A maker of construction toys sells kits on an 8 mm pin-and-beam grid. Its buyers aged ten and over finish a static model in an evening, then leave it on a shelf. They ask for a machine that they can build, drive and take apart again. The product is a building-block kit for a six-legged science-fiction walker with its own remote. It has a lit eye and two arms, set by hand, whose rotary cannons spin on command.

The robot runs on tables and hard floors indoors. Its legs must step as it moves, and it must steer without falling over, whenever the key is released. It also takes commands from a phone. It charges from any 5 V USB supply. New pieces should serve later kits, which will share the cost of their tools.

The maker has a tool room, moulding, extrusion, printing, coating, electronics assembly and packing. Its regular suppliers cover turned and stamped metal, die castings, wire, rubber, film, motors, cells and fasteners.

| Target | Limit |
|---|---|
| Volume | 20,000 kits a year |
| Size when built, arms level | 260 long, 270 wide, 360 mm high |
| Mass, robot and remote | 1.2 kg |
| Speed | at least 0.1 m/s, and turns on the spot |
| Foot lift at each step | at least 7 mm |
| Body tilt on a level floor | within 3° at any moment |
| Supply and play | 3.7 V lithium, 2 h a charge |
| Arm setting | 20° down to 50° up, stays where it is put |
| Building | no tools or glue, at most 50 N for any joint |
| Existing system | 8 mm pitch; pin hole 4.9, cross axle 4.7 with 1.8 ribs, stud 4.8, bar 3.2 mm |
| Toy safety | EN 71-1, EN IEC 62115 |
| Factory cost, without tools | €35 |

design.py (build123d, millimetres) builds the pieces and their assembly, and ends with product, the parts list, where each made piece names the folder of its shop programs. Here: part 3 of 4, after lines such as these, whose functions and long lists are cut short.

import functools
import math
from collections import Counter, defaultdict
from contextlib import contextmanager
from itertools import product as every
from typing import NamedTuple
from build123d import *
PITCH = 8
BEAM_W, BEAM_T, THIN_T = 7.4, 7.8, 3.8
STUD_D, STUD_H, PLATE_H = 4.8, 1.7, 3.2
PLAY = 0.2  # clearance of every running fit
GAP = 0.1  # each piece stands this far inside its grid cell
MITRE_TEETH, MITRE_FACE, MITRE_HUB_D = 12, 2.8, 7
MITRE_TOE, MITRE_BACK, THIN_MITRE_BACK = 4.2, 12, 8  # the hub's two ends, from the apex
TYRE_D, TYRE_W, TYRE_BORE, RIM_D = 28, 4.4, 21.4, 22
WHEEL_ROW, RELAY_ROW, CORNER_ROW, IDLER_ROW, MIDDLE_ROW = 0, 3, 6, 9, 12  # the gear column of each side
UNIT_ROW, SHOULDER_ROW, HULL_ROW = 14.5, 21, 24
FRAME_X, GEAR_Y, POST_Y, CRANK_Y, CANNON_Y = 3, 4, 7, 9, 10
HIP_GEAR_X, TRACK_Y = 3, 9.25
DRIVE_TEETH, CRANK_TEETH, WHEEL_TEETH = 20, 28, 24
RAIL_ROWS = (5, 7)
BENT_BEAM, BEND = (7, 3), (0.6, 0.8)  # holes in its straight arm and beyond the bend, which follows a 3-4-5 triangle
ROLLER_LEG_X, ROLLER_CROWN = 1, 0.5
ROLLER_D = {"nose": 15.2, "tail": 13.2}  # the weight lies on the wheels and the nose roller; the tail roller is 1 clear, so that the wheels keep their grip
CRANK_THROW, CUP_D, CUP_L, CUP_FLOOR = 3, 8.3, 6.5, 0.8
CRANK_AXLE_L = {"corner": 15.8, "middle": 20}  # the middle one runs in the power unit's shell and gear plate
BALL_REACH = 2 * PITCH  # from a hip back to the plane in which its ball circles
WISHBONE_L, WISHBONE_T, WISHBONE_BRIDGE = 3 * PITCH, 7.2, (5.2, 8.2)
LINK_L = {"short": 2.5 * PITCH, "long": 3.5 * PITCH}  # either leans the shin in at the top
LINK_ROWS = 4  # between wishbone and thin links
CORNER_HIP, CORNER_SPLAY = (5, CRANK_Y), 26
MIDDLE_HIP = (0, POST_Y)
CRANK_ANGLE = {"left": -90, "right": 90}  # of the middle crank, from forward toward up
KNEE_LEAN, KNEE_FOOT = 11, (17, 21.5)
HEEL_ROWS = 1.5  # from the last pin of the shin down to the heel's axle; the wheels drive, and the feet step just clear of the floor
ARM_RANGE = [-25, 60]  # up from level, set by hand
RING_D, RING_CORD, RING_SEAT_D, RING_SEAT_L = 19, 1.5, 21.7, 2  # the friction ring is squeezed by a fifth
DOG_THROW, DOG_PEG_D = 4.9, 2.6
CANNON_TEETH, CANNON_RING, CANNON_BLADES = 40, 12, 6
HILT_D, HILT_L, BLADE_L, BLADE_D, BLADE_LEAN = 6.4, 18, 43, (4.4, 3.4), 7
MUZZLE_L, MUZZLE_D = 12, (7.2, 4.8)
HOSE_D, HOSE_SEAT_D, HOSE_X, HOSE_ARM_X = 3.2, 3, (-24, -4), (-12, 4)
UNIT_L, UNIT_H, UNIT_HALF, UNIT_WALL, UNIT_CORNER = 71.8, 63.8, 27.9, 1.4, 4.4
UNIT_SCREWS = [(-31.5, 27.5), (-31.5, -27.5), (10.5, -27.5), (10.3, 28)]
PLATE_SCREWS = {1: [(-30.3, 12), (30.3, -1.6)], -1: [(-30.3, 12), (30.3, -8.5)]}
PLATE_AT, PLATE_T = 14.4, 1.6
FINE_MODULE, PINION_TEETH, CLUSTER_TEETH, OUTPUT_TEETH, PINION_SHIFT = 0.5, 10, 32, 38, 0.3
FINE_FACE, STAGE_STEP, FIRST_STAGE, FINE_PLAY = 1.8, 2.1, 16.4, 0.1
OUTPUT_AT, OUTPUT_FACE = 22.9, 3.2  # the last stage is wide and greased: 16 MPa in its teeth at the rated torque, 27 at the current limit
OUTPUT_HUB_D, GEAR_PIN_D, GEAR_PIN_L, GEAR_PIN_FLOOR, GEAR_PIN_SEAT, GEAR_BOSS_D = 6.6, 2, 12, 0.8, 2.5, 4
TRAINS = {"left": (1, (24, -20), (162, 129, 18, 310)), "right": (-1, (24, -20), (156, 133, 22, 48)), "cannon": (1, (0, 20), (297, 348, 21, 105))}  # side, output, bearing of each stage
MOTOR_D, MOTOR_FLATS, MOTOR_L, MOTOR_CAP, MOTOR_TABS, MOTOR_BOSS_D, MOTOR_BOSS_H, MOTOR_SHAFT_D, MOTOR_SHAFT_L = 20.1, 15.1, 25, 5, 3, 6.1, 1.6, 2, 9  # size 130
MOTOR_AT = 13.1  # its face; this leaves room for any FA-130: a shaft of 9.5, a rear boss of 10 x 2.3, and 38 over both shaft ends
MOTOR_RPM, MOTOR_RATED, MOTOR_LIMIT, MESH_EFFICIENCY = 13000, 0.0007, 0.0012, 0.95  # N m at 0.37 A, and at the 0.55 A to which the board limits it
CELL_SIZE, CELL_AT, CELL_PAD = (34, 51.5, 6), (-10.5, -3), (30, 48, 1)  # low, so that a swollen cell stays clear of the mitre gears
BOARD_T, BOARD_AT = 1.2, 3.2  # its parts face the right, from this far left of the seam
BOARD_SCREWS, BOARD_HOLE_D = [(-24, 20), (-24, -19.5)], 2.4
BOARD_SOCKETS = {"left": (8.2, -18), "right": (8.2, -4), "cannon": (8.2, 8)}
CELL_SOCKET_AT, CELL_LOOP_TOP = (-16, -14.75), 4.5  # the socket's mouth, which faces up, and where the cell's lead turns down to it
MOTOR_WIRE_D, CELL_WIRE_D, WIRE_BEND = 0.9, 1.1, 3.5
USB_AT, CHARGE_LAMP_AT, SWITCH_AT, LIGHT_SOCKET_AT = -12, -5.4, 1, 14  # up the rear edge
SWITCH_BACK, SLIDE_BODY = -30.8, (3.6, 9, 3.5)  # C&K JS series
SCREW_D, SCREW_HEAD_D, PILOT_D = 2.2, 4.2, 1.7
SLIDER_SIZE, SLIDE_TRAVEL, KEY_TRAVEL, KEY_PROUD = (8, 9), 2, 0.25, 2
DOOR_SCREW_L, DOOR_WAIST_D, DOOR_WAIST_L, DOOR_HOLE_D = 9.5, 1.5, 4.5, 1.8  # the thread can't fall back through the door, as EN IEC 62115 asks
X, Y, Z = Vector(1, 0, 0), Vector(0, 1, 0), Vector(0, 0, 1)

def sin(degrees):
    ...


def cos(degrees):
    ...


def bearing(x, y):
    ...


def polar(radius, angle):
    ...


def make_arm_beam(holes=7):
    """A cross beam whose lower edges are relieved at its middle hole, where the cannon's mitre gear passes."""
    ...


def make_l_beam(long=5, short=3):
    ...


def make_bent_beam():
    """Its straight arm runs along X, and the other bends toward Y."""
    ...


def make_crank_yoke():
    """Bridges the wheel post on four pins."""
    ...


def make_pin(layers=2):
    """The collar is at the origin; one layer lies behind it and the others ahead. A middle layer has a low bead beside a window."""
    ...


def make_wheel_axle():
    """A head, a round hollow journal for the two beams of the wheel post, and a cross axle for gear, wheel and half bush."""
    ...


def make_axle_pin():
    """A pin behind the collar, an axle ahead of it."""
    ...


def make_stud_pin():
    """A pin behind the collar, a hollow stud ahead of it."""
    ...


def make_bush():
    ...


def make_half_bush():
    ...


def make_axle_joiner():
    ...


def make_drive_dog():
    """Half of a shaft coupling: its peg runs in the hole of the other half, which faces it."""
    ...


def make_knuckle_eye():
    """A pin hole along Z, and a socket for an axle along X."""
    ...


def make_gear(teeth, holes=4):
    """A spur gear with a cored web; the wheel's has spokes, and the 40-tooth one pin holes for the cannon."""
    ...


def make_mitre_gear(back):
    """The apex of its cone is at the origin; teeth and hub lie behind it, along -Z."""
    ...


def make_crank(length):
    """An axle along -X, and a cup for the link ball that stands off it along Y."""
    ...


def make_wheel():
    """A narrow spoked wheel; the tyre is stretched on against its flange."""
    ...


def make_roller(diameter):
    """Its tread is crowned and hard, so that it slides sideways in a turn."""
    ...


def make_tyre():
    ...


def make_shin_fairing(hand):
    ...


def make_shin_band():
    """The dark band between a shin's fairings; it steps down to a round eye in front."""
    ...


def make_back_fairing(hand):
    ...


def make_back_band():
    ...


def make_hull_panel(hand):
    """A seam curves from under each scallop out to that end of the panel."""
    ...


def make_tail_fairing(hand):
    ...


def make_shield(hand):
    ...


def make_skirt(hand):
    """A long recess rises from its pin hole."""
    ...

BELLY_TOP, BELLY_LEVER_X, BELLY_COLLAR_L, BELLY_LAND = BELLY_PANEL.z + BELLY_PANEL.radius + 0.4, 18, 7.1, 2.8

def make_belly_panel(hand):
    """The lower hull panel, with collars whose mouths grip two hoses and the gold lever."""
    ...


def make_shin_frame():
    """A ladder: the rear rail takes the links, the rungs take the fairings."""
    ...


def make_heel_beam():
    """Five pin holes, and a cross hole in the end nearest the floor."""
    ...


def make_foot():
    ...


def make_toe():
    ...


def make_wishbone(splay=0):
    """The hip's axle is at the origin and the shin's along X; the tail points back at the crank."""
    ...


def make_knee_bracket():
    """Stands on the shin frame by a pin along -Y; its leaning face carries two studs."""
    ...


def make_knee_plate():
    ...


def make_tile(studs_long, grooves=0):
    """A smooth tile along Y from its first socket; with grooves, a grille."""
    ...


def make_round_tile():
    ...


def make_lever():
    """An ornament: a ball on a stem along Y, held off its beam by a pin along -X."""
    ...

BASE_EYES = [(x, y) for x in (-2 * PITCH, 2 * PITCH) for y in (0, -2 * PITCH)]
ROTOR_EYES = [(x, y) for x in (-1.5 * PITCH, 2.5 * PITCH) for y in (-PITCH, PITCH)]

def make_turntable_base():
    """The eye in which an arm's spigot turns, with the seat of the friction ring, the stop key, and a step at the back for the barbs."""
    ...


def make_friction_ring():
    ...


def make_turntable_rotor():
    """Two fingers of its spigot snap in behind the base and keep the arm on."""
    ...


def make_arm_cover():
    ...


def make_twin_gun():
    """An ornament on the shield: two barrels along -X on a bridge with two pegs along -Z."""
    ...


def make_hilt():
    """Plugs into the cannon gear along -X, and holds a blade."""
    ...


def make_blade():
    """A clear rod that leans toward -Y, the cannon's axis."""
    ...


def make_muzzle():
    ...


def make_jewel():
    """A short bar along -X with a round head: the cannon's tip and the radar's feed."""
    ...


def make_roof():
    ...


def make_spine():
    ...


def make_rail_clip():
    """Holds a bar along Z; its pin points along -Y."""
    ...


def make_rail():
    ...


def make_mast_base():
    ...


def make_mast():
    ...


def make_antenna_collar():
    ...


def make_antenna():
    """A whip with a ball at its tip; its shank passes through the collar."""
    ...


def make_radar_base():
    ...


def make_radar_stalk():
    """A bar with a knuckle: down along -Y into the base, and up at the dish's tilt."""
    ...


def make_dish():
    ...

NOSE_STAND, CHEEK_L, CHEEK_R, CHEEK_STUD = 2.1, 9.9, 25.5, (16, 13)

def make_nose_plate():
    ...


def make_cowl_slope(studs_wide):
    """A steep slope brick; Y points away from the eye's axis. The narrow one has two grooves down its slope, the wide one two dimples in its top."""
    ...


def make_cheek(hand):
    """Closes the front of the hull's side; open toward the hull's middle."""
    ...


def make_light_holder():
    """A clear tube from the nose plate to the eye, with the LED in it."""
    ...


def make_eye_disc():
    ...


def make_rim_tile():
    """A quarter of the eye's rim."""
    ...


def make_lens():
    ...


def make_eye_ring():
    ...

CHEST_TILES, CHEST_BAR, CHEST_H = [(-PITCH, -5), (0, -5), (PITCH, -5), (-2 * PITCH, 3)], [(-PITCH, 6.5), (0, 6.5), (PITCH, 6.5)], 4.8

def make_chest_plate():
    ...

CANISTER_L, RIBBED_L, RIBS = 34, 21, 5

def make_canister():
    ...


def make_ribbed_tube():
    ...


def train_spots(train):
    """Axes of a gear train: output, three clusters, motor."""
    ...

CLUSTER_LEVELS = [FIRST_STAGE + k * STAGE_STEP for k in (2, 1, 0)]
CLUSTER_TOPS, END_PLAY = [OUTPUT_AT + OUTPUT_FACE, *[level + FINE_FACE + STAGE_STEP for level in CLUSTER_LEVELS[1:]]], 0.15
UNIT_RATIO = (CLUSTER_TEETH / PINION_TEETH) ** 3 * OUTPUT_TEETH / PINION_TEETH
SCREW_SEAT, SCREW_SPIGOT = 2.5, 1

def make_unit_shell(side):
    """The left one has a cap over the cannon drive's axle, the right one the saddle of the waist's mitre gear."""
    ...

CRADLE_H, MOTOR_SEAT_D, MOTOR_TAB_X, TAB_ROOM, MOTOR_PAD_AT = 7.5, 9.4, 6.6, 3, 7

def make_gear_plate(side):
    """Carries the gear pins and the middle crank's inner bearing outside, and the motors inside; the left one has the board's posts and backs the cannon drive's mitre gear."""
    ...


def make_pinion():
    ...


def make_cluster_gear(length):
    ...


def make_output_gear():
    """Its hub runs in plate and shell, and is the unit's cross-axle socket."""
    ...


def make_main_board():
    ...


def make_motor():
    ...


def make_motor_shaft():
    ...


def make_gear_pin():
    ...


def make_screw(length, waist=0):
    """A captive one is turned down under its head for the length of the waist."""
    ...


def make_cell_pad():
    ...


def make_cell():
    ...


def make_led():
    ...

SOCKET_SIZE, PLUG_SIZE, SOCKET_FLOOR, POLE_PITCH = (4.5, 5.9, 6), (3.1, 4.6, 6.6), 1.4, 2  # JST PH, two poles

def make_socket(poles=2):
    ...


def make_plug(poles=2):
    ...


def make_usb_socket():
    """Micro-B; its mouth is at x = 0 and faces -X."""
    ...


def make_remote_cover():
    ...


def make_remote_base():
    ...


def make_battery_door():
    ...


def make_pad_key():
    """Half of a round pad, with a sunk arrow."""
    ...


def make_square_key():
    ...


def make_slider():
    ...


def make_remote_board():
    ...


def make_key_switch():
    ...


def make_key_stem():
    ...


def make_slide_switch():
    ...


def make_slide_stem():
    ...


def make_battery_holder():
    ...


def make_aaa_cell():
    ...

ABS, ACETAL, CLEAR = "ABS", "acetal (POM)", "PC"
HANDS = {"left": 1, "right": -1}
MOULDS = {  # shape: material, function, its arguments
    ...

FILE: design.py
    **{f"gear {n}": (ACETAL, make_gear, n) for n in (DRIVE_TEETH, WHEEL_TEETH, CRANK_TEETH, CANNON_TEETH)},
    **{f"{name} {hand}": (ABS, make, sign) for hand, sign in HANDS.items() for name, make in (
        ("shin fairing", make_shin_fairing), ("back fairing", make_back_fairing), ("hull panel", make_hull_panel), ("belly panel", make_belly_panel), ("tail fairing", make_tail_fairing),
        ("shield", make_shield), ("skirt", make_skirt), ("cheek", make_cheek), ("unit shell", make_unit_shell), ("gear plate", make_gear_plate))},
    "l beam": (ABS, make_l_beam), "arm beam": (ABS, make_arm_beam), "shin frame": (ABS, make_shin_frame), "heel beam": (ABS, make_heel_beam), "foot": (ABS, make_foot), "toe": (ABS, make_toe),
    "pin": (ACETAL, make_pin), "long pin": (ACETAL, make_pin, 3), "axle pin": (ACETAL, make_axle_pin), "stud pin": (ACETAL, make_stud_pin),
    "bush": (ABS, make_bush), "half bush": (ABS, make_half_bush), "axle joiner": (ABS, make_axle_joiner), "knuckle eye": (ABS, make_knuckle_eye), "drive dog": (ACETAL, make_drive_dog),
    **{f"{name} crank": (ACETAL, make_crank, length) for name, length in CRANK_AXLE_L.items()}, **{f"{name} roller": (ACETAL, make_roller, size) for name, size in ROLLER_D.items()},
    "mitre gear": (ACETAL, make_mitre_gear, MITRE_BACK), "thin mitre gear": (ACETAL, make_mitre_gear, THIN_MITRE_BACK), "crank yoke": (ABS, make_crank_yoke), "bent beam": (ABS, make_bent_beam),
    "wheel axle": (ACETAL, make_wheel_axle), "wheel": (ABS, make_wheel), "tyre": ("rubber NR", make_tyre),
    "straight wishbone": (ABS, make_wishbone), "angled wishbone": (ABS, make_wishbone, CORNER_SPLAY),
    "shin band": (ABS, make_shin_band), "back band": (ABS, make_back_band), "knee bracket": (ABS, make_knee_bracket), "knee plate": (ABS, make_knee_plate),
    "knee strip": (CLEAR, make_tile, 4), "tile 1": (ABS, make_tile, 1), "tile 3": (ABS, make_tile, 3), "grille": (ABS, make_tile, 2, 2), "round tile": (ABS, make_round_tile), "ball ornament": (ABS, make_lever),
    "turntable base": (ABS, make_turntable_base), "turntable rotor": (ACETAL, make_turntable_rotor), "arm cover": (ABS, make_arm_cover), "twin gun": (ABS, make_twin_gun),
    "hilt": (ABS, make_hilt), "cannon rod": (CLEAR, make_blade), "muzzle": (ABS, make_muzzle), "jewel": (CLEAR, make_jewel),
    "roof": (ABS, make_roof), "spine": (ABS, make_spine), "rail clip": (ABS, make_rail_clip), "roof rail": (ABS, make_rail), "mast base": (ABS, make_mast_base), "mast": (ACETAL, make_mast),
    "antenna collar": (ABS, make_antenna_collar), "antenna": (ACETAL, make_antenna), "radar base": (ABS, make_radar_base), "radar stalk": (ABS, make_radar_stalk), "dish": (ABS, make_dish),
    "nose plate": (ABS, make_nose_plate), "wide cowl slope": (ABS, make_cowl_slope, 2), "narrow cowl slope": (ABS, make_cowl_slope, 1), "light holder": (CLEAR, make_light_holder),
    "eye disc": (CLEAR, make_eye_disc), "rim tile": (CLEAR, make_rim_tile), "eye lens": (CLEAR, make_lens), "eye ring": (ABS, make_eye_ring),
    "chest plate": (ABS, make_chest_plate), "canister": (ABS, make_canister), "ribbed tube": (ABS, make_ribbed_tube),
    "cluster gear": (ACETAL, make_cluster_gear, CLUSTER_TOPS[1] - CLUSTER_LEVELS[1]), "wide cluster gear": (ACETAL, make_cluster_gear, CLUSTER_TOPS[0] - CLUSTER_LEVELS[0]),
    "motor pinion": (ACETAL, make_pinion), "output gear": (ACETAL, make_output_gear), "main board": ("FR4", make_main_board),
    "remote base": (ABS, make_remote_base), "remote cover": (ABS, make_remote_cover), "battery door": (ABS, make_battery_door), "remote board": ("FR4", make_remote_board),
    "pad key": (ABS, make_pad_key), "square key": (ABS, make_square_key), "slider": (ABS, make_slider),
}
MOTOR = "small brushed DC motor 130, 3.7 V, 13000 rpm"
KEY_SWITCH, SLIDE_SWITCH = "tactile switch 6 x 6 x 6, surface mount, 1.6 N", "slide switch JS202011JCQN, surface mount, 0.3 A"
POWER_SWITCH = "slide switch JS102011SAQN, surface mount, right angle, 0.3 A"
BOUGHT = {  # name: its entry in the product, function, arguments
    "Motor": ({"bought": MOTOR, "material": "steel", "finish": "zinc steel", "grams": 16.6}, make_motor),
    "Motor shaft": ({"bought": MOTOR, "material": "steel", "finish": "steel", "grams": 0.27}, make_motor_shaft),
    "Gear pin": ({"bought": "ISO2338 2x12"}, make_gear_pin),
    "Friction ring": ({"bought": f"ORING {RING_D}x{RING_CORD}"}, make_friction_ring),
    "Short screw": ({"bought": "TAPPING 2.2x6.5"}, make_screw, 6.5),
    "Long screw": ({"bought": "TAPPING 2.2x9.5"}, make_screw, 9.5),
    "Door screw": ({"bought": "captive pan-head tapping screw 2.2 x 9.5, waisted shank", "material": "steel", "finish": "zinc steel", "grams": 0.3,
                    "threads": [{"male": True, "d": SCREW_D, "pitch": -0.8, "from": [0, 0, -DOOR_WAIST_L], "to": [0, 0, -DOOR_SCREW_L]}]}, make_screw, DOOR_SCREW_L, DOOR_WAIST_L),
    "Lithium cell": ({"bought": "lithium polymer pouch cell 603450, 3.7 V, 1200 mAh, with protection board and thermistor", "material": "foil pouch, lithium polymer", "finish": "silver foil", "grams": 21.6}, make_cell),
    "Cell pad": ({"bought": "double-sided foam tape, 30 x 48 x 1", "material": "foam", "finish": "black rubber", "grams": 0.2}, make_cell_pad),
    "LED": ({"bought": "LED 5", "finish": "#40b0ff plastic"}, make_led),
    "Lead socket": ({"bought": "JST PH socket, 2 poles, 2 A", "material": "PA6", "finish": "white plastic", "grams": 0.15}, make_socket),
    "Lead plug": ({"bought": "JST PH plug, 2 poles, 2 A", "material": "PA6", "finish": "white plastic", "grams": 0.1}, make_plug),
    "Cell socket": ({"bought": "JST PH socket, 3 poles, 2 A", "material": "PA6", "finish": "white plastic", "grams": 0.2}, make_socket, 3),
    "Cell plug": ({"bought": "JST PH plug, 3 poles, 2 A", "material": "PA6", "finish": "white plastic", "grams": 0.13}, make_plug, 3),
    "USB socket": ({"bought": "USB Micro-B socket, 5 V 1.8 A", "material": "steel", "finish": "zinc steel", "grams": 0.3}, make_usb_socket),
    "Power switch": ({"bought": POWER_SWITCH, "material": "steel", "finish": "zinc steel", "grams": 0.3}, make_slide_switch),
    "Power switch stem": ({"bought": POWER_SWITCH, "material": "PA6", "finish": "black plastic", "grams": 0.02}, make_slide_stem),
    "Key switch": ({"bought": KEY_SWITCH, "material": "PA6", "finish": "black plastic", "grams": 0.2}, make_key_switch),
    "Key switch stem": ({"bought": KEY_SWITCH, "material": "PA6", "finish": "black plastic", "grams": 0.04}, make_key_stem),
    "Slide switch": ({"bought": SLIDE_SWITCH, "material": "steel", "finish": "zinc steel", "grams": 0.3}, make_slide_switch),
    "Slide switch stem": ({"bought": SLIDE_SWITCH, "material": "PA6", "finish": "black plastic", "grams": 0.02}, make_slide_stem),
    "Battery holder": ({"bought": "battery holder 2 x AAA, 52 x 24.5 x 12, leads, 3 V", "material": "PP, nickel-plated steel", "finish": "black plastic", "grams": 5.1}, make_battery_holder),
    "AAA cell": ({"bought": "CELL AAA"}, make_aaa_cell),
}
FINISHES = {"white": "#e6e6e4 plastic", "black": "#1b1b1c plastic", "grey": "#9a9c9e plastic", "dark": "#4a4b4d plastic", "blue": "#1787b4 plastic", "tan": "#d9b46a plastic", "red": "#c8201c plastic",
            "orange": "#f4560e plastic", "gold": "#d8a828 plastic", "silver": "#c4c6c8 plastic", "chrome": "chrome", "gunmetal": "#55524f plastic", "rubber": "black rubber", "green": "green",
            "aqua": "#22aee0 plastic"}  # the aqua pieces in PC are translucent, and the eye's light shines through them


def recipe(piece):
    return BOUGHT.get(piece) or MOULDS[piece.split(" ", 1)[1]]


@functools.cache
def made(make, *sizes):
    return make(*sizes)


def shape_of(piece):
    return made(*recipe(piece)[1:])


# ================================================================ the builder's tools
class Frame(NamedTuple):
    """Where a part of the model is built: axes (mirrored for the other side), and the length of one step."""
    origin: Vector
    x: Vector
    y: Vector
    z: Vector
    step: float

    def way(self, v):
        v = Vector(v)
        return self.x * v.X + self.y * v.Y + self.z * v.Z

    def spot(self, at):
        return self.origin + self.way(at) * self.step


class Copy(NamedTuple):
    name: str
    piece: str
    place: Location
    body: str


FRAMES, BODIES, STEPS = [Frame(Z * (TYRE_D / 2), X, Y, Z, PITCH)], ["frame"], [[]]
COPIES, JOINTS, STOPS, LOOPS, COUPLES, CABLES, JOINS, DRIVES, BESIDE, WHEELS = ([] for _ in range(10))
COUNT = Counter()
TRAVEL = 1.5 * PITCH


def listed(vector):
    return [round(v, 4) for v in vector]


def spot(*at):
    return listed(FRAMES[-1].spot(at[0] if len(at) == 1 else at))


def way(direction):
    return listed(FRAMES[-1].way(direction))


@contextmanager
def within(at=(0, 0, 0), x=X, y=Y, z=Z, step=PITCH):
    here = FRAMES[-1]
    FRAMES.append(Frame(here.spot(at), here.way(x), here.way(y), here.way(z), step))
    yield
    FRAMES.pop()


@contextmanager
def body(name):
    BODIES.append(name)
    yield
    BODIES.pop()

def arrival(come, travel):
    """How a step comes in: along one way, or along several moves counted from its place outward."""
    return {"path": [way(move) for move in come]} if isinstance(come, list) else {"from": way(come), "travel": travel}


@contextmanager
def group(name, come, travel=2 * TRAVEL):
    """What is put inside is built aside, and then goes on as one."""
    STEPS.append([])
    yield
    steps = STEPS.pop()
    STEPS[-1] += [{"group": name, "steps": steps}, {"put": ["@" + name], **arrival(come, travel)}]


def put(piece, *spots, come, x=None, y=None, z=None, on=None, travel=TRAVEL):
    """One step: copies of the piece at the spots. Two of its axes are given; all three for a piece that has a left and a right hand."""
    here = FRAMES[-1]
    x, y, z = (None if axis is None else here.way(axis) for axis in (x, y, z))
    if None not in (x, y, z):
        piece += " left" if x.cross(y).dot(z) > 0 else " right"
    x, z = y.cross(z) if x is None else x, x.cross(y) if z is None else z
    piece, names = piece if piece in BOUGHT else piece.capitalize(), []
    for at in spots:
        COUNT[piece] += 1
        names.append(f"{piece}-{COUNT[piece]}")
        COPIES.append(Copy(names[-1], piece, Plane(here.spot(at), x_dir=x, z_dir=z).location, on or BODIES[-1]))
    if come is None:
        STEPS[-1][-1]["put"] += names
    else:
        STEPS[-1].append({"put": list(names), **arrival(come, travel)})
    return names[0] if len(names) == 1 else names


def pins(piece, along, *spots, come=None, **more):
    """Pins, axles and bushes, square to the grid; they go in against the way they point, unless come says otherwise."""
    return put(piece, *spots, x=along, z=X if abs(along.Z) > 0.9 else Z, come=along if come is None else come, **more)


def hinge(name, at, axis, on="frame", **more):
    """A joint that moves the body of the same name."""
    JOINTS.append({"name": name, "type": "hinge", "on": on, "moves": name, "at": spot(at), "axis": way(axis), **more})
    return name


def meshed(angle, teeth, toward, mate_teeth):
    """The angle of a gear whose tooth space faces the other's tooth; toward is the bearing from that one to it."""
    return toward + 180 - 180 / mate_teeth - (angle - toward) * teeth / mate_teeth


def couple(driver, follower, teeth, mate_teeth):
    """Two gears in mesh; the way that the follower turns comes from the way their axes point."""
    a, b = (next(copy for copy in COPIES if copy.name == name) for name in (driver, follower))
    (at_a, axis_a), (at_b, axis_b) = (next((Vector(j["at"]), Vector(j["axis"])) for j in JOINTS if j["name"] == copy.body) for copy in (a, b))
    if abs(axis_a.dot(axis_b)) > 0.9:
        sense = -axis_a.dot(axis_b)
    else:
        sense = -Plane(a.place).z_dir.dot(axis_a) * Plane(b.place).z_dir.dot(axis_b)
    COUPLES.append({"follows": b.body, "drive": a.body, "ratio": round(sense) * teeth / mate_teeth, "between": [follower, driver]})


def cable(diameter, finish, *through):
    CABLES.append({"d": diameter, "finish": finish, "through": [[on, spot(at), way(Vector(heading).normalized())] for on, at, heading in through]})


def upright(angle):
    """A direction in the side view, from forward toward up."""
    return Vector(cos(angle), 0, sin(angle))


FITS = {("pin", "hole"): "snap", ("peg", "hole"): "press", ("axle", "cross"): "press", ("stud", "socket"): "press", ("bar", "bore"): "press", ("spigot", "seat"): "press"}


def fits():
    """The joins of the kit: wherever a pin, axle, peg, stud or bar lies in its hole."""
    ports, found = defaultdict(list), []
    for copy in COPIES:
        for label, joint in shape_of(copy.piece).joints.items():
            at = (copy.place * joint.relative_location).position
            ports[label.split(":")[0], copy.body].append((tuple(at), copy.name))
    for ((male, female), join), on in every(FITS.items(), {copy.body for copy in COPIES}):
        found += [(a, b, join) for p, a in ports[male, on] for q, b in ports[female, on] if math.dist(p, q) < 0.35 and a != b]
    return [list(join) for join in sorted(set(found))]


# ================================================================ the power unit
SIDES, ENDS = {"left": 1, "right": -1}, {"nose": 1, "tail": -1}
ARMS_LEVEL = {f"{name} arm": 0 for name in SIDES}
SHAFT_GEARS = {}  # the gear by which a shaft is met from outside its group


def unit_spot(side, at, out):
    return at[0], side * out, at[1]


def gear_train(name, output_angle, output_body):
    """Three clusters on steel pins between the motor and the output gear."""
    side, _, bearings = TRAINS[name]
    (output, *clusters, motor), out = train_spots(name), Y * side
    for pin in put("Gear pin", *[unit_spot(side, at, PLATE_AT + GEAR_PIN_FLOOR) for at in clusters], x=X, z=out, come=out):
        JOINS.append([pin, SHAFT_GEARS["plate", side], "press"])
    angles, teeth = [output_angle], [OUTPUT_TEETH, *[CLUSTER_TEETH] * 3]
    for toward, count in zip(bearings, teeth):
        angles.append(meshed(angles[-1], count, toward, PINION_TEETH))
    rotor = hinge(f"{name} motor", unit_spot(side, motor, PLATE_AT), out)
    can = put("Motor", unit_spot(side, motor, MOTOR_AT), x=X, z=out, come=-out, travel=2.5 * PITCH)
    shaft = put("Motor shaft", unit_spot(side, motor, MOTOR_AT), x=X, z=out, come=None, on=rotor)
    gears = [put("white motor pinion", unit_spot(side, motor, FIRST_STAGE - PLAY), x=upright(angles[-1]), z=out, come=out, on=rotor)]
    JOINS.extend([[can, SHAFT_GEARS["plate", side], "press"], [gears[0], shaft, "press"]])
    for k in (2, 1, 0):
        cluster = hinge(f"{name} cluster {3 - k}", unit_spot(side, clusters[k], CLUSTER_LEVELS[k] + 2), out)
        gears.insert(0, put("white cluster gear" if k else "white wide cluster gear", unit_spot(side, clusters[k], CLUSTER_LEVELS[k]), x=upright(angles[k + 1]), z=out, come=out, on=cluster))
    gears.insert(0, put("orange output gear", unit_spot(side, output, OUTPUT_AT), x=upright(output_angle), z=out, come=out, on=output_body))
    for gear, mate, count in zip(gears, gears[1:], teeth):
        couple(gear, mate, count, PINION_TEETH)
    joint, meshes = (f"{name} wheel", 9) if name in SIDES else (output_body, 4)  # five more meshes, 1 : 1 in all, pass the cranks and reach the wheel
    gearing = UNIT_RATIO * MESH_EFFICIENCY ** meshes
    DRIVES.append({"joint": joint, "by": [can, shaft], "rated": round(MOTOR_RATED * gearing, 3), "peak": round(MOTOR_LIMIT * gearing, 3), "speed": round(6 * MOTOR_RPM / UNIT_RATIO), "brake": False})


def motor_plugs(*names):
    put("Lead plug", *[(x, BOARD_AT - SOCKET_FLOOR, up) for x, up in map(BOARD_SOCKETS.get, names)], x=X, z=-Y, come=-Y)


CELL_MOUTH = Vector(CELL_SOCKET_AT[0], BOARD_AT - SOCKET_SIZE[0] / 2, CELL_SOCKET_AT[1])


def main_board():
    face = BOARD_AT
    with group("main board", -Y):
        board = put("green main board", (0, face + BOARD_T, 0), x=X, z=-Y, come=-Y)
        parts = put("Lead socket", *[(x, face, up) for x, up in BOARD_SOCKETS.values()], x=X, z=-Y, come=-Y)
        parts.append(put("Cell socket", CELL_MOUTH - Z * SOCKET_SIZE[2], x=-Y, z=Z, come=-Y))
        parts.append(put("Lead socket", (SOCKET_SIZE[2] - UNIT_L / 2 + 0.6, face - SOCKET_SIZE[0] / 2, LIGHT_SOCKET_AT), x=-Y, z=-X, come=-Y))
        parts.append(put("USB socket", (0.6 - UNIT_L / 2, face, USB_AT), x=X, z=-Y, come=-Y))
        back = SWITCH_BACK, face - SLIDE_BODY[0] / 2, SWITCH_AT - SLIDE_TRAVEL / 2
        JOINTS.append({"name": "power switch", "type": "slide", "on": "frame", "moves": "power switch", "at": spot(back), "axis": way(Z), "range": [0, SLIDE_TRAVEL]})
        parts.append(put("Power switch", back, y=Z, z=-X, come=-Y))
        put("Power switch stem", back, y=Z, z=-X, come=None, on="power switch")
    JOINS.extend([part, board, "solder"] for part in parts)
    put("Short screw", *[(x, face, up) for x, up in BOARD_SCREWS], x=X, z=-Y, come=-Y)
    motor_plugs("left", "cannon")


def power_unit(output_angles):
    with within((0, 0, UNIT_ROW), step=1):
        for name, side in SIDES.items():
            out = Y * side
            with group(f"{name} gearbox", out):
                SHAFT_GEARS["plate", side] = put(f"dark gear plate {name}", (0, 0, 0), x=X, z=out, come=out)
                gear_train(name, output_angles[name], hinge(f"{name} drive", unit_spot(side, TRAINS[name][1], 3 * PITCH), Y))
                if side > 0:
                    apex = (0, 0, TRAINS["cannon"][1][1])
                    gear_train("cannon", 0, hinge("cannon drive", unit_spot(side, TRAINS["cannon"][1], 3 * PITCH), Y, after=ARMS_LEVEL))
                    pins("black axle 3", Y, Vector(apex) + Y * 2 * PITCH, come=-Y, on="cannon drive", travel=3 * PITCH)
                    mitre = put("tan mitre gear", apex, x=X, z=-Y, come=-Y, on="cannon drive")
                put(f"grey unit shell {name}", (0, 0, 0), x=X, z=out, come=out, travel=4 * PITCH)
                put("Short screw", *[unit_spot(side, at, PLATE_AT) for at in PLATE_SCREWS[side]], x=X, z=-out, come=-out)
                if side < 0:
                    pad = put("Cell pad", unit_spot(side, CELL_AT, PLATE_AT), x=X, z=Y, come=Y)
                    cell = put("Lithium cell", unit_spot(side, CELL_AT, PLATE_AT - CELL_PAD[2]), x=X, z=Y, come=Y)
                    JOINS.extend([[pad, SHAFT_GEARS["plate", side], "glue"], [cell, pad, "glue"]])
                else:
                    main_board()
                    socket = put("tan mitre gear", apex, x=Vector(polar(1, 180 / MITRE_TEETH)), z=-Z, come=-Y, on=hinge("waist shaft", Vector(apex) + Z * PITCH, Z))
                    couple(mitre, socket, MITRE_TEETH, MITRE_TEETH)
        closing = STEPS[-1].pop()  # the right half's two leads are plugged in while the halves stand 50 apart
        motor_plugs("right")
        put("Cell plug", CELL_MOUTH - Z * (SOCKET_SIZE[2] - SOCKET_FLOOR), x=-Y, z=Z, come=[Z * PITCH, -Y * TRAVEL])
        STEPS[-1].append(closing)
        put("Long screw", *[unit_spot(-1, at, SCREW_SEAT) for at in UNIT_SCREWS], x=X, z=-Y, come=-Y, travel=5 * PITCH)


def unit_leads():
    """Two wires from each motor's tabs, under its rear boss, to their plug. The cell's plus, minus and thermistor wires lie in a service loop, 70 long, between cell and board."""
    plug_top, lane_x = BOARD_AT - SOCKET_FLOOR - PLUG_SIZE[2], BOARD_SOCKETS["right"][0] + 5.6
    with within((0, 0, UNIT_ROW), step=1):
        for name, (side, *_) in TRAINS.items():
            (x, up), (socket_x, socket_up) = train_spots(name)[-1], BOARD_SOCKETS[name]
            behind = side * (MOTOR_AT - MOTOR_L - MOTOR_TABS / 2)
            for pole, finish in ((1, "red pvc"), (-1, "black pvc")):
                tab, lane, end = x + pole * MOTOR_TAB_X, up - 5.2 - pole, socket_up - pole
                route = [((tab, behind, up - 1), -Z)] + [((tab - 5.2, behind, lane), -X)] * (pole > 0)
                if side < 0:  # between the motors, to the other face of the board
                    route += [((lane_x - 1.2, behind - 4, end + 0.6 * (pole > 0)), -Y), ((lane_x, plug_top, end), -Y), (((lane_x + socket_x) / 2, plug_top - 2.8, end), -X)]
                elif name == "left":
                    route += [((socket_x + WIRE_BEND + 0.6, behind, end), -X), ((socket_x, behind + WIRE_BEND + 0.6, end), Y)]
                else:  # down beside the cell
                    route += [((socket_x + 5.2, behind, lane), -X)] * (pole > 0) + [((socket_x + 0.4 + 0.6 * (pole > 0), behind + 1.4 - pole * 0.6, end + 3.6), (-0.4, 0.6, -1))]
                cable(MOTOR_WIRE_D, finish, *[("frame", at, heading) for at, heading in route], ("frame", (socket_x, plug_top, end), Y))
        cell_y, foot, mouth = CELL_PAD[2] + CELL_SIZE[2] / 2 - PLATE_AT, CELL_AT[1] - (CELL_SIZE[1] + CELL_WIRE_D) / 2, CELL_MOUTH + Z * (PLUG_SIZE[2] + SOCKET_FLOOR - SOCKET_SIZE[2])
        for pole, finish in ((1, "red pvc"), (0, "black pvc"), (-1, "yellow pvc")):
            route = [(cell_y, foot, Y), (cell_y + WIRE_BEND, foot, Y), (cell_y + 2 * WIRE_BEND, foot + WIRE_BEND, Z), (mouth.Y - 2 * WIRE_BEND, CELL_LOOP_TOP, Z),
                     (mouth.Y - WIRE_BEND, CELL_LOOP_TOP + WIRE_BEND, Y), (mouth.Y, CELL_LOOP_TOP, -Z), (mouth.Y, mouth.Z, -Z)]
            cable(CELL_WIRE_D, finish, *[("frame", (mouth.X + pole * POLE_PITCH, y, up), heading) for y, up, heading in route])


# ================================================================ the chassis
def gear_angles(name):
    """How the gears of one side stand, from the middle crank's angle."""
    crank = CRANK_ANGLE[name]
    idler = meshed(crank, CRANK_TEETH, -90, DRIVE_TEETH)
    corner = min((meshed(idler, DRIVE_TEETH, -90, CRANK_TEETH) + k * 360 / CRANK_TEETH for k in range(CRANK_TEETH)), key=lambda a: abs((a - crank) % 30 - 15))
    relay = meshed(corner, CRANK_TEETH, -90, DRIVE_TEETH)
    return {"crank": crank, "drive": meshed(crank, CRANK_TEETH, 0, DRIVE_TEETH), "hand": meshed(crank, CRANK_TEETH, 180, DRIVE_TEETH), "idler": idler, "corner": corner, "relay": relay,
            "wheel": meshed(relay, WHEEL_TEETH, -90, WHEEL_TEETH)}


def corner_throw(name, end):
    """The way that a corner crank stands: in mesh, and as near as the teeth allow to half a turn from the middle one."""
    angles, tooth = gear_angles(name), 360 / MITRE_TEETH
    first, wanted = end * angles["corner"] + tooth / 2, 180 + angles["crank"] if end > 0 else -angles["crank"]
    angle = first + tooth * round((wanted - first) / tooth)
    return Vector(0, -cos(angle), sin(angle))


def hips(name, angles):
    """Shoulder frame, middle crank and the two hip gears, on the side of the power unit."""
    pins("blue long pin", Y, (-2, 3.5, 15))
    pins("black pin", Y, (-2, 3.5, 17), (2, 3.5, 17))
    put("white frame 5x7", (0, GEAR_Y, SHOULDER_ROW - 3), x=Z, z=Y, come=Y, travel=2.5 * PITCH)
    pins("blue pin", Y, (2, 4.5, 15))
    crank = hinge(f"{name} middle crank", (0, 3, MIDDLE_ROW), Y)
    with body(crank), group(crank, Y):
        put("black middle crank", (0, GEAR_Y + 0.5, MIDDLE_ROW), x=Y, y=upright(angles["crank"]), come=Y)
        SHAFT_GEARS[name] = put(f"black gear {CRANK_TEETH}", (0, GEAR_Y, MIDDLE_ROW), x=upright(angles["crank"]), z=Y, come=-Y, travel=3 * PITCH)
    hinge(f"{name} hip gear", (-HIP_GEAR_X, 3, MIDDLE_ROW), Y)
    for x, shaft, angle in ((HIP_GEAR_X, f"{name} drive", angles["drive"]), (-HIP_GEAR_X, f"{name} hip gear", angles["hand"])):
        length = 4 if x > 0 else 5
        put(f"black axle {length}", (x, 2.5 + length / 2, MIDDLE_ROW), x=Y, z=upright(angle), come=Y, on=shaft)
        gear = put(f"grey gear {DRIVE_TEETH}", (x, GEAR_Y, MIDDLE_ROW), x=upright(angle), z=Y, come=Y, on=shaft, travel=length * PITCH)
        couple(SHAFT_GEARS[name], gear, CRANK_TEETH, DRIVE_TEETH)
    put("black bush", (-HIP_GEAR_X, GEAR_Y + 1, MIDDLE_ROW), x=Y, z=upright(angles["hand"]), come=Y, on=f"{name} hip gear", travel=4 * PITCH)


def outrigger(name, angles):
    """One side of the chassis: rails and posts between two frames, the gear column, the wheel and the corner cranks."""
    put("black beam 7", *[(-FRAME_X, 6, row) for row in RAIL_ROWS], x=X, z=Y, come=Y)
    pins("black pin", -Y, *[(x, 5.5, row) for x in (-2, 2) for row in RAIL_ROWS], (0, 5.5, 7))
    put("black beam 11", (-2, 5, 5), (2, 5, 5), x=Z, z=Y, come=-Y)
    pins("black pin", Y, (-2, 5.5, 10), (2, 5.5, 10))
    put("black beam 5", (-2, 6, 10), x=X, z=Y, come=Y)
    put("black beam 7", (0, 5, RELAY_ROW), x=Z, z=Y, come=-Y)
    pins("blue long pin", -Y, (0, 6.5, 5), come=Y, travel=2.5 * PITCH)
    with group(f"{name} wheel post", Y):
        put("black beam 5", (0, 6, WHEEL_ROW), x=Z, z=Y, come=Y)
        pins("tan pin", Y, (0, 6.5, 2))
        pins("blue long pin", -Y, (0, 6.5, 4), come=Y, travel=2.5 * PITCH)
        put("black beam 7", (0, POST_Y, WHEEL_ROW), x=Z, z=Y, come=Y)
    pins("black pin", Y, *[(x, 6.5, row) for x in (-FRAME_X, -1, 1, FRAME_X) for row in RAIL_ROWS])
    for end in (1, -1):
        put("black frame 5x7", (end * FRAME_X, 5, 7), x=Z, z=X, come=[Y * 8.5, X * end * 3 * PITCH])
    put("black crank yoke", (0, POST_Y, CORNER_ROW), y=Z, z=Y, come=Y)
    pins("blue axle pin", Z, (-HIP_GEAR_X, GEAR_Y + 2, MIDDLE_ROW - 1.5))
    put("black knuckle eye", (-HIP_GEAR_X, GEAR_Y + 2, MIDDLE_ROW), x=-Z, z=Y, come=Z)
    gears = {}
    for shaft, row, length, teeth in (("idler", IDLER_ROW, 3, DRIVE_TEETH), ("corner", CORNER_ROW, 6, CRANK_TEETH), ("relay", RELAY_ROW, 6, DRIVE_TEETH)):
        with body(hinge(f"{name} {shaft} shaft", (0, 5, row), Y)):
            put(f"black axle {length}", (0, 2.5 + length / 2, row), x=Y, z=upright(angles[shaft]), come=-Y, travel=length * PITCH)
            gears[shaft] = put(f"grey gear {teeth}", (0, GEAR_Y, row), x=upright(angles[shaft]), z=Y, come=-Y, travel=2.5 * PITCH)
    put("black beam 7", (0, 3, RELAY_ROW), x=Z, z=Y, come=-Y)
    pins("black pin", -Y, *[(x, 2.5, row) for x in (-FRAME_X, 0, FRAME_X) for row in RAIL_ROWS])
    put("white beam 7", *[(-FRAME_X, 2, row) for row in RAIL_ROWS], x=X, z=Y, come=-Y)
    pins("black pin", -Y, *[(end * ROLLER_LEG_X, 1.5, row) for end in ENDS.values() for row in RAIL_ROWS])
    for end in ENDS.values():
        put("black bent beam", (end * ROLLER_LEG_X, 1, RAIL_ROWS[1]), x=-Z, y=X * end, come=-Y)
    couple(gears["idler"], SHAFT_GEARS[name], DRIVE_TEETH, CRANK_TEETH)
    couple(gears["corner"], gears["idler"], CRANK_TEETH, DRIVE_TEETH)
    couple(gears["relay"], gears["corner"], DRIVE_TEETH, CRANK_TEETH)
    relay = put(f"grey gear {WHEEL_TEETH}", (0, POST_Y + 1, RELAY_ROW), x=upright(angles["relay"]), z=Y, come=Y, on=f"{name} relay shaft")
    with body(hinge(f"{name} wheel", (0, POST_Y, WHEEL_ROW), Y)):
        turn = upright(angles["wheel"])
        put("tan wheel axle", (0, POST_Y - 1.5, WHEEL_ROW), x=Y, z=turn, come=-Y, travel=4.5 * PITCH)
        couple(put(f"grey gear {WHEEL_TEETH}", (0, POST_Y + 1, WHEEL_ROW), x=turn, z=Y, come=Y, travel=2.5 * PITCH), relay, WHEEL_TEETH, WHEEL_TEETH)
        wheel = put("grey wheel", (0, TRACK_Y, WHEEL_ROW), x=turn, z=Y, come=Y)
        tyre = put("rubber tyre", (0, TRACK_Y, WHEEL_ROW), x=turn, z=Y, come=Y)
        JOINS.append([tyre, wheel, "press"])
        WHEELS.append([BODIES[-1], tyre])
        put("grey half bush", (0, TRACK_Y + (TYRE_W / 2 + GAP + THIN_T / 2) / PITCH, WHEEL_ROW), x=Y, z=turn, come=Y)  # helps to keep the wheel on
    mitre = put("grey mitre gear", (0, CRANK_Y, CORNER_ROW), x=upright(angles["corner"]), z=Y, come=Y, on=f"{name} corner shaft")
    for end, place in ((1, "front"), (-1, "rear")):
        throw = corner_throw(name, end)
        with body(hinge(f"{name} {place} crank", (2 * end, CRANK_Y, CORNER_ROW), X)):
            couple(mitre, put("grey thin mitre gear", (0, CRANK_Y, CORNER_ROW), x=throw, z=-X * end, come=Y), MITRE_TEETH, MITRE_TEETH)
            put("black corner crank", (2.5 * end, CRANK_Y, CORNER_ROW), x=X * end, y=throw, come=X * end, travel=2.5 * PITCH)
        pins("black pin", X * end, (3.5 * end, 3, 8), (3.5 * end, POST_Y, 8))
        put("black beam 7", (4 * end, 2, 8), x=Y, z=X, come=X * end)
        pins("black pin", X * end, (4.5 * end, 6, 8), (4.5 * end, 8, 8))
    pins("black pin", Y, (-1, 6.5, 10), (1, 6.5, 10))


def hip_guard(name, angles):
    """The outer hip gears, and the beams that bridge the middle crank, pinned to the shoulder frame from the side and from above."""
    for x, y, shaft, angle in ((HIP_GEAR_X, GEAR_Y + 2, f"{name} drive", angles["drive"]), (-HIP_GEAR_X, GEAR_Y + 3, f"{name} hip gear", angles["hand"])):
        put(f"grey gear {DRIVE_TEETH}", (x, y, MIDDLE_ROW), x=upright(angle), z=Y, come=Y, on=shaft)
    pins("black pin", Y, (0, 4.5, 15))
    pins("black pin", Z, (-1, GEAR_Y, 15.5), (1, GEAR_Y, 15.5), come=[Z * 8.5, Y * TRAVEL])
    with group(f"{name} guard", Y):
        put("black beam 3", (-1, 5, 14), (1, 5, 14), x=Y, z=Z, come=Z)
        pins("blue pin", Z, (-1, 7, 14.5), (1, 7, 14.5))
        pins("blue long pin", Z, *[(x, y, 14.5) for x in (-1, 1) for y in (5, 6)])
        put("black cross beam 3", (-1, 5, 15), x=X, z=Z, come=Z, travel=2.5 * PITCH)
        put("black beam 2", (-1, 6, 15), (1, 6, 15), x=Y, z=Z, come=Z, travel=2.5 * PITCH)
    put("black beam 3", (-1, GEAR_Y, 16), (1, GEAR_Y, 16), x=Y, z=Z, come=[Z * 8.5, Y * 3 * PITCH])


def rollers():
    """Nose and tail roller, each between the feet of two bent beams: they keep the body level at any phase of the legs."""
    straight, bent = BENT_BEAM
    for name, end in ENDS.items():
        at = end * (ROLLER_LEG_X + bent * BEND[1]), 0, RAIL_ROWS[1] - (straight - 1) - bent * BEND[0]
        with body(hinge(f"{name} roller", at, Y)):
            roller = put(f"black {name} roller", at, x=X, z=Y, come=X * end)
            pins("black axle 3", Y, at, travel=3 * PITCH)
        if end > 0:
            WHEELS.append([f"{name} roller", roller])


# ================================================================ the legs
def shin(name, corner):
    """The armoured shin; x is outward, y up the shin, z across it."""
    pins("blue long pin", -Z, (3, 2, 0.5), (3, 0, 0.5), come=Z, travel=2.5 * PITCH)
    pins("black long pin", -Z, (3, -2, 0.5), (0, -3, 0.5), (0, -5, 0.5), come=Z, travel=2.5 * PITCH)
    put("white heel beam", (0, -2, -1), x=-Y, z=Z, come=-Z)
    pins("blue long pin", Z, (0, -6, -1.5), come=-Z, travel=2.5 * PITCH)
    with group(f"{name} foot", Z):
        put("dark foot", (0, -6, 0), x=X, y=Y, come=Z)
        put("white toe", (2, -7, 0), y=Y, z=X, come=X)
    put("white heel beam", (0, -2, 1), x=-Y, z=Z, come=Z)
    pins("blue pin", Z, (0, -6, 1.5))
    with group(f"{name} knee", Y, travel=6 * PITCH):
        put("white knee bracket", (2, 2.5, 0), x=X, y=Y, come=Y)
        up, out = Vector(-sin(KNEE_LEAN), cos(KNEE_LEAN)), Vector(cos(KNEE_LEAN), sin(KNEE_LEAN))
        with within(Vector(KNEE_FOOT) / PITCH, x=Z, y=up, z=out, step=1):
            put("dark knee plate", (0, 0, 0), y=Y, z=Z, come=Z)
            put("aqua knee strip", (0, 4, PLATE_H), y=Y, z=Z, come=Z)
            put("white tile 1", (-PITCH, 4, PLATE_H), (PITCH, 4, PLATE_H), y=Y, z=Z, come=Z)
            put("gold round tile", (-PITCH, 12, PLATE_H), (PITCH, 12, PLATE_H), y=Y, z=Z, come=Z)
    pins("black axle 3", Z, (1, 2, 0), (1, 0, 0), (1, -2, 0), (0, -6 - HEEL_ROWS, 0), *[(0, w, 0) for w in (1, 2, 4) if corner], travel=2.5 * PITCH)
    for out in (Z, -Z):
        face = out * 0.5
        pins("black pin", out, Vector(0, -2) + out * 1.5)
        pins("blue pin", out, Vector(0, -4) + out * 1.5)
        put("white cross beam 7", out * 2, x=-Y, z=Z, come=out)
        put("gunmetal shin band", face, x=X, z=out, come=out)
        for up in (Y, -Y):
            put("white shin fairing", face, x=X, y=up, z=out, come=out)
        if corner:
            put("white back band", face + Y, x=X, z=out, come=out)
            put("black back fairing", face, x=X, y=Y, z=out, come=out)
    pins("black stud pin", X, (3.5, 1, 0))
    put("black grille", (3.5, 1, 0), y=Y, z=X, come=X)
    put("silver ball ornament", (3.5, -1, 0), x=X, y=Y, come=X)


def leg(name, crank, throw, splay):
    """Knuckle, links and shin about the hip; x is the crank's axis, outward. The corner legs have the wishbone below the thin links, the middle legs above."""
    corner = splay > 0
    ball = throw * CRANK_THROW - X * BALL_REACH
    tail = ball.normalized()
    lift = math.degrees(math.asin(-tail.Z / cos(splay)))
    swing = bearing(tail.X, tail.Y) - bearing(-cos(splay) * cos(lift), sin(splay))
    rise, length = (LINK_ROWS, "short") if corner else (-LINK_ROWS, "long")
    with within(x=Vector(polar(1, swing)), y=Vector(polar(1, swing + 90))):
        lever, link_hip = upright(lift), Z * rise
        knee, reach = lever * (WISHBONE_L / PITCH), LINK_L[length] / PITCH
        span = link_hip - knee
        corner_angle = math.degrees(math.acos((span.length ** 2 + LINK_ROWS ** 2 - reach ** 2) / (2 * span.length * LINK_ROWS)))
        link_knee = knee + upright(bearing(span.X, span.Z) - math.copysign(corner_angle, rise)) * LINK_ROWS
        link, up = (link_knee - link_hip).normalized(), (link_knee - knee) / rise
        knuckle = hinge(f"{name} swing", Z * (rise / 2), Z)
        wishbone = hinge(f"{name} lift", (0, 0, 0), Y, on=knuckle)
        links = hinge(f"{name} links", link_hip, Y, on=knuckle)
        shank = hinge(f"{name} shin", knee, Y, on=wishbone)
        LOOPS.append({"between": [links, shank], "at": spot(link_knee), "axis": way(Y)})
        with body(knuckle):
            pins("black axle 3", Z, Z * (rise / 2), travel=2.5 * PITCH)
            for at, toward in (((0, 0, 0), link_hip.normalized()), (link_hip, -link_hip.normalized())):
                put("black knuckle eye", at, x=toward, z=Y, come=-toward)
        with body(wishbone):
            put("black angled wishbone" if corner else "black straight wishbone", (0, 0, 0), x=lever, y=Y, come=-link_hip.normalized())
            put("black axle 2", (0, 0, 0), x=Y, y=lever, come=Y, travel=2.5 * PITCH)
        origin = knee - up * (-1 if corner else 5)
        put("white shin frame", origin, x=Y.cross(up), y=up, come=lever, on=shank)
        put("black axle 2", knee, x=Y, y=lever, come=Y, on=wishbone, travel=2.5 * PITCH)
        with body(links):
            put("black axle 2", link_hip, link_knee, x=Y, y=link, come=Y, travel=2.5 * PITCH)
            for out in (Y, -Y):
                put(f"black {length} thin link", link_hip + out * 0.75, x=link, z=Y, come=out)
        with body(shank), within(origin, x=Y.cross(up), y=up, z=-Y):
            shin(name, corner)
    LOOPS.append({"between": [crank, wishbone], "at": spot(ball / PITCH), "axis": way(tail)})


def legs(name):
    with group(f"{name} middle leg", Y):
        put("black cross beam 3", (-1, POST_Y, 10), x=X, z=Y, come=Y)
        with within((*MIDDLE_HIP, MIDDLE_ROW), x=Y, y=-X):
            leg(f"{name} middle", f"{name} middle crank", Vector(0, -cos(CRANK_ANGLE[name]), sin(CRANK_ANGLE[name])), 0)
    for end, place in ((1, "front"), (-1, "rear")):
        with within(x=X * end), group(f"{name} {place} leg", X):
            put("black cross beam 5", (CORNER_HIP[0], CRANK_Y - 4, 8), x=Y, z=Z, come=Z)
            with within((*CORNER_HIP, CORNER_ROW)):
                leg(f"{name} {place}", f"{name} {place} crank", corner_throw(name, end), CORNER_SPLAY)


# ================================================================ waist, chest and arms
def waist():
    """Ties across the chassis and the shoulders, and the bearing of the upright axle, which is pinned to both yokes."""
    for end in (1, -1):
        out = X * end
        pins("black pin", out, *[(3.5 * end, y, row) for y in (-3, 3) for row in (6, 10)], *[(2.5 * end, y, 20) for y in (-GEAR_Y, GEAR_Y)])
        put("white beam 7", (4 * end, -3, 6), (4 * end, -3, 10), x=Y, z=X, come=out)
        with group(f"yoke {end:+d}", out, travel=10 * PITCH):
            put("white beam 9", (3 * end, -GEAR_Y, 20), x=Y, z=X, come=out)
            pins("blue long pin" if end > 0 else "blue pin", out, (3.5 * end, -1, 20), (3.5 * end, 1, 20))
            put("white cross beam 5", (4 * end, -2, 20), x=Y, z=Z, come=out, travel=2.5 * PITCH)
            if end > 0:
                pins("black pin", -Z, (4, 0, 19.5))
                put("white beam 9", (-4, 0, 19), x=X, z=Z, come=-Z)
    pins("blue long pin", -Z, (-4, 0, 20.5), come=Z, travel=2.5 * PITCH)


def cross_shaft():
    """Two beams on the left shoulder frame bring a bearing up to the back of its mitre gear."""
    twist = Vector(polar(1, 180 / MITRE_TEETH))
    pins("blue long pin", -Y, (-2, 4.5, SHOULDER_ROW), (2, 4.5, SHOULDER_ROW), come=Y, travel=2.5 * PITCH)
    put("white beam 5", (-2, 3, SHOULDER_ROW), x=X, z=Y, come=-Y)
    pins("black pin", -Y, (-1, 2.5, SHOULDER_ROW), (1, 2.5, SHOULDER_ROW))
    put("white beam 3", (-1, 2, SHOULDER_ROW), x=X, z=Y, come=-Y)
    with body("waist shaft"):
        put("black axle 3", (0, 0, 19), x=Z, z=twist, come=Z, travel=4 * PITCH)
        mitre = put("tan mitre gear", (0, 0, SHOULDER_ROW), x=twist, z=Z, come=Z)
    with body(hinge("cross shaft", (0, GEAR_Y, SHOULDER_ROW), Y)):
        couple(mitre, put("tan mitre gear", (0, 0, SHOULDER_ROW), x=X, z=-Y, come=Z), MITRE_TEETH, MITRE_TEETH)
        pins("grey bush", Y, (0, -3, SHOULDER_ROW), come=Z)
        pins("black axle 10", Y, (0, 0, SHOULDER_ROW), travel=11 * PITCH)
        for side in SIDES.values():
            put("red drive dog", (0, side * (GEAR_Y + 0.75), SHOULDER_ROW), x=X, z=Y * side, come=Y * side)


def chest():
    """The keel down the front, with its skirts, canister and trim."""
    pins("black pin", X, (4.5, -1, 10), (4.5, 1, 10))
    put("white cross beam 13", (5, -1, 8), (5, 1, 8), x=Z, z=X, come=X)
    pins("blue long pin", X, *[(5.5, y, row) for y in (-1, 1) for row in (8, 12)])
    pins("black pin", X, *[(5.5, y, row) for y in (-1, 1) for row in (16, 18)])
    put("white beam 3", (6, -1, 8), (6, -1, 12), x=Y, z=X, come=X, travel=2.5 * PITCH)
    put("white beam 5", (6, -2, 18), x=Y, z=X, come=X)
    with group("waist blocks", X):
        put("white beam 7", (6, -3, 16), x=Y, z=X, come=X)
        pins("black pin", -X, (5.5, -3, 16), (5.5, 3, 16))
        put("white beam 3", (5, -3, 14), (5, 3, 14), x=Z, z=X, come=-X)
    pins("black pin", X, (6.5, 0, 8), (6.5, 0, 12))
    put("white cross beam 7", (7, -1, 8), (7, 1, 8), x=Z, z=X, come=X)
    put("white beam 5", (7, 0, 8), x=Z, z=X, come=X)
    put("chrome canister", (7.5, 0, 8.5), x=X, y=Z, come=X)
    for side in SIDES.values():
        out = Y * side
        pins("blue axle pin", out, (5, 1.5 * side, 9), (5, 1.5 * side, 11))
        pins("blue pin", out, (7, 1.5 * side, 9))
        put("gunmetal skirt", (5, 1.5 * side, 10), x=X, y=Z, z=out, come=out)
    with group("chest plate", X), within((6.5, 0, 17), x=Y, y=Z, z=X, step=1):
        put("white chest plate", (0, 0, 0), y=Y, z=Z, come=Z)
        for colour, at in zip(("gold", "aqua", "gold", "red"), CHEST_TILES):
            put(f"{colour} round tile", (*at, CHEST_H), y=Y, z=Z, come=Z)
        put("black tile 3", (*CHEST_BAR[0], CHEST_H), y=X, z=Z, come=Z)
    put("black ball ornament", (7.5, -1, 14), (7.5, 1, 14), x=X, y=Z, come=X)


def cannon(name, arm):
    """x runs along the barrel from the shoulder's axis, in pitches."""
    spin = hinge(f"{name} cannon", (3.5, 0, 0), X, on=arm)
    turn = Vector(0, *polar(1, 180 / MITRE_TEETH))
    with body(spin):
        mitre = put("tan mitre gear", (0, 0, 0), x=turn, z=-X, come=[X * 2.8, Vector(0.4, -1, -1), -Z * 2 * TRAVEL])
        put("grey half bush", (1.75, 0, 0), x=X, z=turn, come=-Z, travel=2 * TRAVEL)
        with group(spin, X, travel=5 * PITCH):
            put("black axle 7", (4, 0, 0), x=X, z=turn, come=X)
            put(f"white gear {CANNON_TEETH}", (5.5, 0, 0), x=turn, z=X, come=X, travel=3 * PITCH)
            put("black half bush", (6.25, 0, 0), x=X, z=turn, come=X, travel=2 * PITCH)
            put("gunmetal axle joiner", (7.5, 0, 0), x=X, z=turn, come=X)
            put("black axle 2", (8.5, 0, 0), x=X, z=turn, come=X)
            put("silver axle joiner", (9.5, 0, 0), x=X, z=turn, come=X)
            put("black axle 4", (11.5, 0, 0), x=X, z=turn, come=X)
            put("aqua axle joiner", (11.5, 0, 0), x=X, z=turn, come=X, travel=4 * PITCH)
            put("aqua half bush", (12.75, 0, 0), x=X, z=turn, come=X)
            put("gold muzzle", (13, 0, 0), x=X, z=turn, come=X)
            put("aqua jewel", (13 + MUZZLE_L / PITCH, 0, 0), x=X, z=turn, come=X)
            for k in range(CANNON_BLADES):
                out = Vector(0, *polar(1, 180 / MITRE_TEETH + 360 * k / CANNON_BLADES))
                put("gunmetal hilt", X * 6 + out * (CANNON_RING / PITCH), x=X, y=out, come=X)
                put("aqua cannon rod", X * (6 + HILT_L / PITCH) + out * (CANNON_RING / PITCH), x=X, y=out, come=X, travel=PITCH)
    return mitre


def arm_frame(name):
    """The frame that carries the cannon, with its beams, cover and turntable rotor. An L beam squares the inner and the outer beam at the back."""
    put("white frame 5x7", (3.5, 9, 0), x=Y, z=X, come=X)
    pins("blue pin", -Z, (3.5, 7, 1.5), (3.5, 11, 1.5), come=[-Z * 8.2, X * TRAVEL])
    pins("blue stud pin", -Z, (3.5, 9, 1.5), come=[-Z * 8.2, X * TRAVEL])
    pins("black stud pin", -X, (3, 12, 2))
    for beam, y in (("cross beam 9", 7), ("arm beam", 11)):
        put(f"white {beam}", (3.5, y, 1), x=-X, z=Z, come=[-Z * 8.2, -X * TRAVEL])
    for beam, y in (("cross beam 7", 7), ("cross beam 3", 11)):
        with group(f"{name} lower beam {y}", [Z * 8, -X * TRAVEL]):
            put(f"white {beam}", (3.5, y, -1), x=-X, z=Z, come=Z)
            pins("blue pin", -Z, (3.5, y, -1.5))
    pins("black pin", -X, (3, CANNON_Y, 2), (3, CANNON_Y, -2))
    put("black beam 5", (2.5, CANNON_Y, -2), x=Z, z=X, come=-X)
    pins("black pin", X, (4, 8, -2), (4, 6, -2))
    put("black l beam", (4.5, CANNON_Y, -2), x=-Y, y=Z, come=X)
    pins("black pin", -Y, *[(x / PITCH, 6.5, y / PITCH) for x, y in ROTOR_EYES])
    rotor = put("dark turntable rotor", (0, 5.5 + GAP / PITCH, 0), x=X, z=-Y, come=-Y, travel=2.5 * PITCH)
    put("dark arm cover", (0.5, 7, 1.5), y=-X, z=Z, come=Z)
    pins("black pin", Z, (-4.5, 7, 1.5), (-2.5, 7, 1.5), (-2.5, 11, 1.5))
    put("white l beam", (-2.5, 7, 2), x=Y, y=-X, come=Z)
    pins("black pin", Y, (0.5, 11.5, 1), (-1.5, 11.5, 1))
    put("white beam 5", (0.5, 12, 1), x=-X, z=Y, come=Y)
    return rotor


def arm(name):
    """Rows are counted from the shoulder's axis; the arm's own pieces lie half a pitch off the body's grid."""
    with group(f"{name} ribbed tube", X):
        put("grey ribbed tube", (2.5, GEAR_Y, -5 - 3.5 * RIBBED_L / RIBS / PITCH), x=X, y=Z, come=X)
        put("aqua round tile", (3, GEAR_Y, -5 - 3.5 * RIBBED_L / RIBS / PITCH), x=X, z=-Z, come=-Z)
    pins("black pin", Y, *[(x / PITCH, 4.5, y / PITCH) for x, y in BASE_EYES if y or name == "right"])  # the cross shaft's long pins take the left base's upper eyes
    base = put("dark turntable base", (0, 5.5 - GAP / PITCH, 0), y=Z, z=Y, come=Y)
    ring = put("Friction ring", (0, 5.5 - (GAP + RING_SEAT_L - RING_CORD / 2) / PITCH, 0), y=Z, z=Y, come=Y)
    JOINS.append([ring, base, "press"])
    setting = f"{name} arm"
    with body(setting), group(setting, Y):
        rotor = arm_frame(name)
        hinge(setting, (0, 5, 0), -Y * SIDES[name], range=ARM_RANGE, holds_by=[rotor, ring])
        JOINS.append([rotor, base, "snap"])
        STOPS.extend({"joint": setting, "at": end, "between": [rotor, base]} for end in ARM_RANGE)
        with body(hinge(f"{name} arm shaft", (0, 6.5, 0), Y, on=setting)):
            mitre = put("tan mitre gear", (0, CANNON_Y, 0), x=X, z=Y, come=-Z, travel=2 * TRAVEL)
            pins("black axle 5", Y, (0, 7.5, 0), come=-Y, travel=5 * PITCH)
            put("red drive dog", (0, GEAR_Y + 1.25, 0), x=-X, z=-Y, come=-Y)
            LOOPS.append({"between": [BODIES[-1], "cross shaft"], "at": spot(DOG_THROW / PITCH, GEAR_Y + 1.25, 0), "axis": way(Y)})
        with within((0, CANNON_Y, 0)):
            couple(mitre, cannon(name, setting), MITRE_TEETH, MITRE_TEETH)
        pins("blue axle pin", Y, (2.5, 11.5, 1), (2.5, 11.5, -1))
        with group(f"{name} hose beam", Z):
            put("white cross beam 5", (2.5, 11, 2), x=-X, z=Z, come=Y)
            pins("blue axle pin", Y, (1.5, 11.5, 2), (-0.5, 11.5, 2))
        put("white shield", (0, 11.5, 0), x=Z, y=X, z=Y, come=Y)
        pins("black stud pin", Z, *[(x / PITCH, 11, 2.5) for x in HOSE_ARM_X])
        put("gunmetal twin gun", (3.5, 12.5, 0), x=X, z=Y, come=Y)


# ================================================================ hull and head
def hull():
    for side in SIDES.values():
        with within(y=Y * side), group(f"hull side {side:+d}", Y):
            put("white frame 5x11", (0, 2, 0), x=X, z=Y, come=Y)
            pins("black pin", Y, (3, 2.5, 2), (-1, 2.5, -2), (-5, 2.5, -2))
            pins("blue axle pin", Y, (5, 2.5, 0))
            pins("black long pin", -Y, (-5, 2.5, 2), come=Y, travel=2.5 * PITCH)
            pins("black pin", -Y, (-3, 1.5, 2))
            put("white beam 7", (-8, 1, 2), x=X, z=Y, come=-Y)
            pins("black pin", Y, (-7, 1.5, 2))
            put("white beam 3", (-8, 2, 2), x=X, z=Y, come=Y)
            pins("black long pin", -Y, (-8, 2.5, 2), come=Y, travel=2.5 * PITCH)
            pins("blue axle pin", Y, (-6, 2.5, 2))
            put("white l beam", (-5, 3, 0), x=-X, y=-Z, come=Y)
            pins("black axle 3", Y, (-5, 3, 0), travel=2.5 * PITCH)
            pins("blue axle pin", Y, (-7, 3.5, 0))
            for panel in ("hull panel", "tail fairing", "belly panel"):
                put(f"white {panel}", (0, 2.5, 0), x=Z, y=X, z=Y, come=Y)
            put("white shield", (-6.5, 3.5, -2), x=Z, y=X, z=Y, come=Y)
            put("gold ball ornament", (BELLY_LEVER_X / PITCH, 2.5 + BELLY_TOP / PITCH, 0), x=Y, y=X, come=Y)
    for end, beam, first in ((1, "beam 7", -3), (-1, "beam 5", -2)):
        pins("black pin", X * end, *[(5.5 * end, y, row) for y in (-2, 2) for row in (-1, 1)])
        put(f"white {beam}", (6 * end, first, -1), (6 * end, first, 1), x=Y, z=X, come=X * end)
    for side in SIDES.values():
        with within((5.5 + GAP / PITCH, 1.5 * side, 0), x=Y * side, y=Z, z=X, step=1):
            put("white cheek", (0, 0, 0), x=X, y=Y, z=Z, come=Z)
            put("white round tile", (*CHEEK_STUD, CHEEK_L), y=Y, z=Z, come=Z)
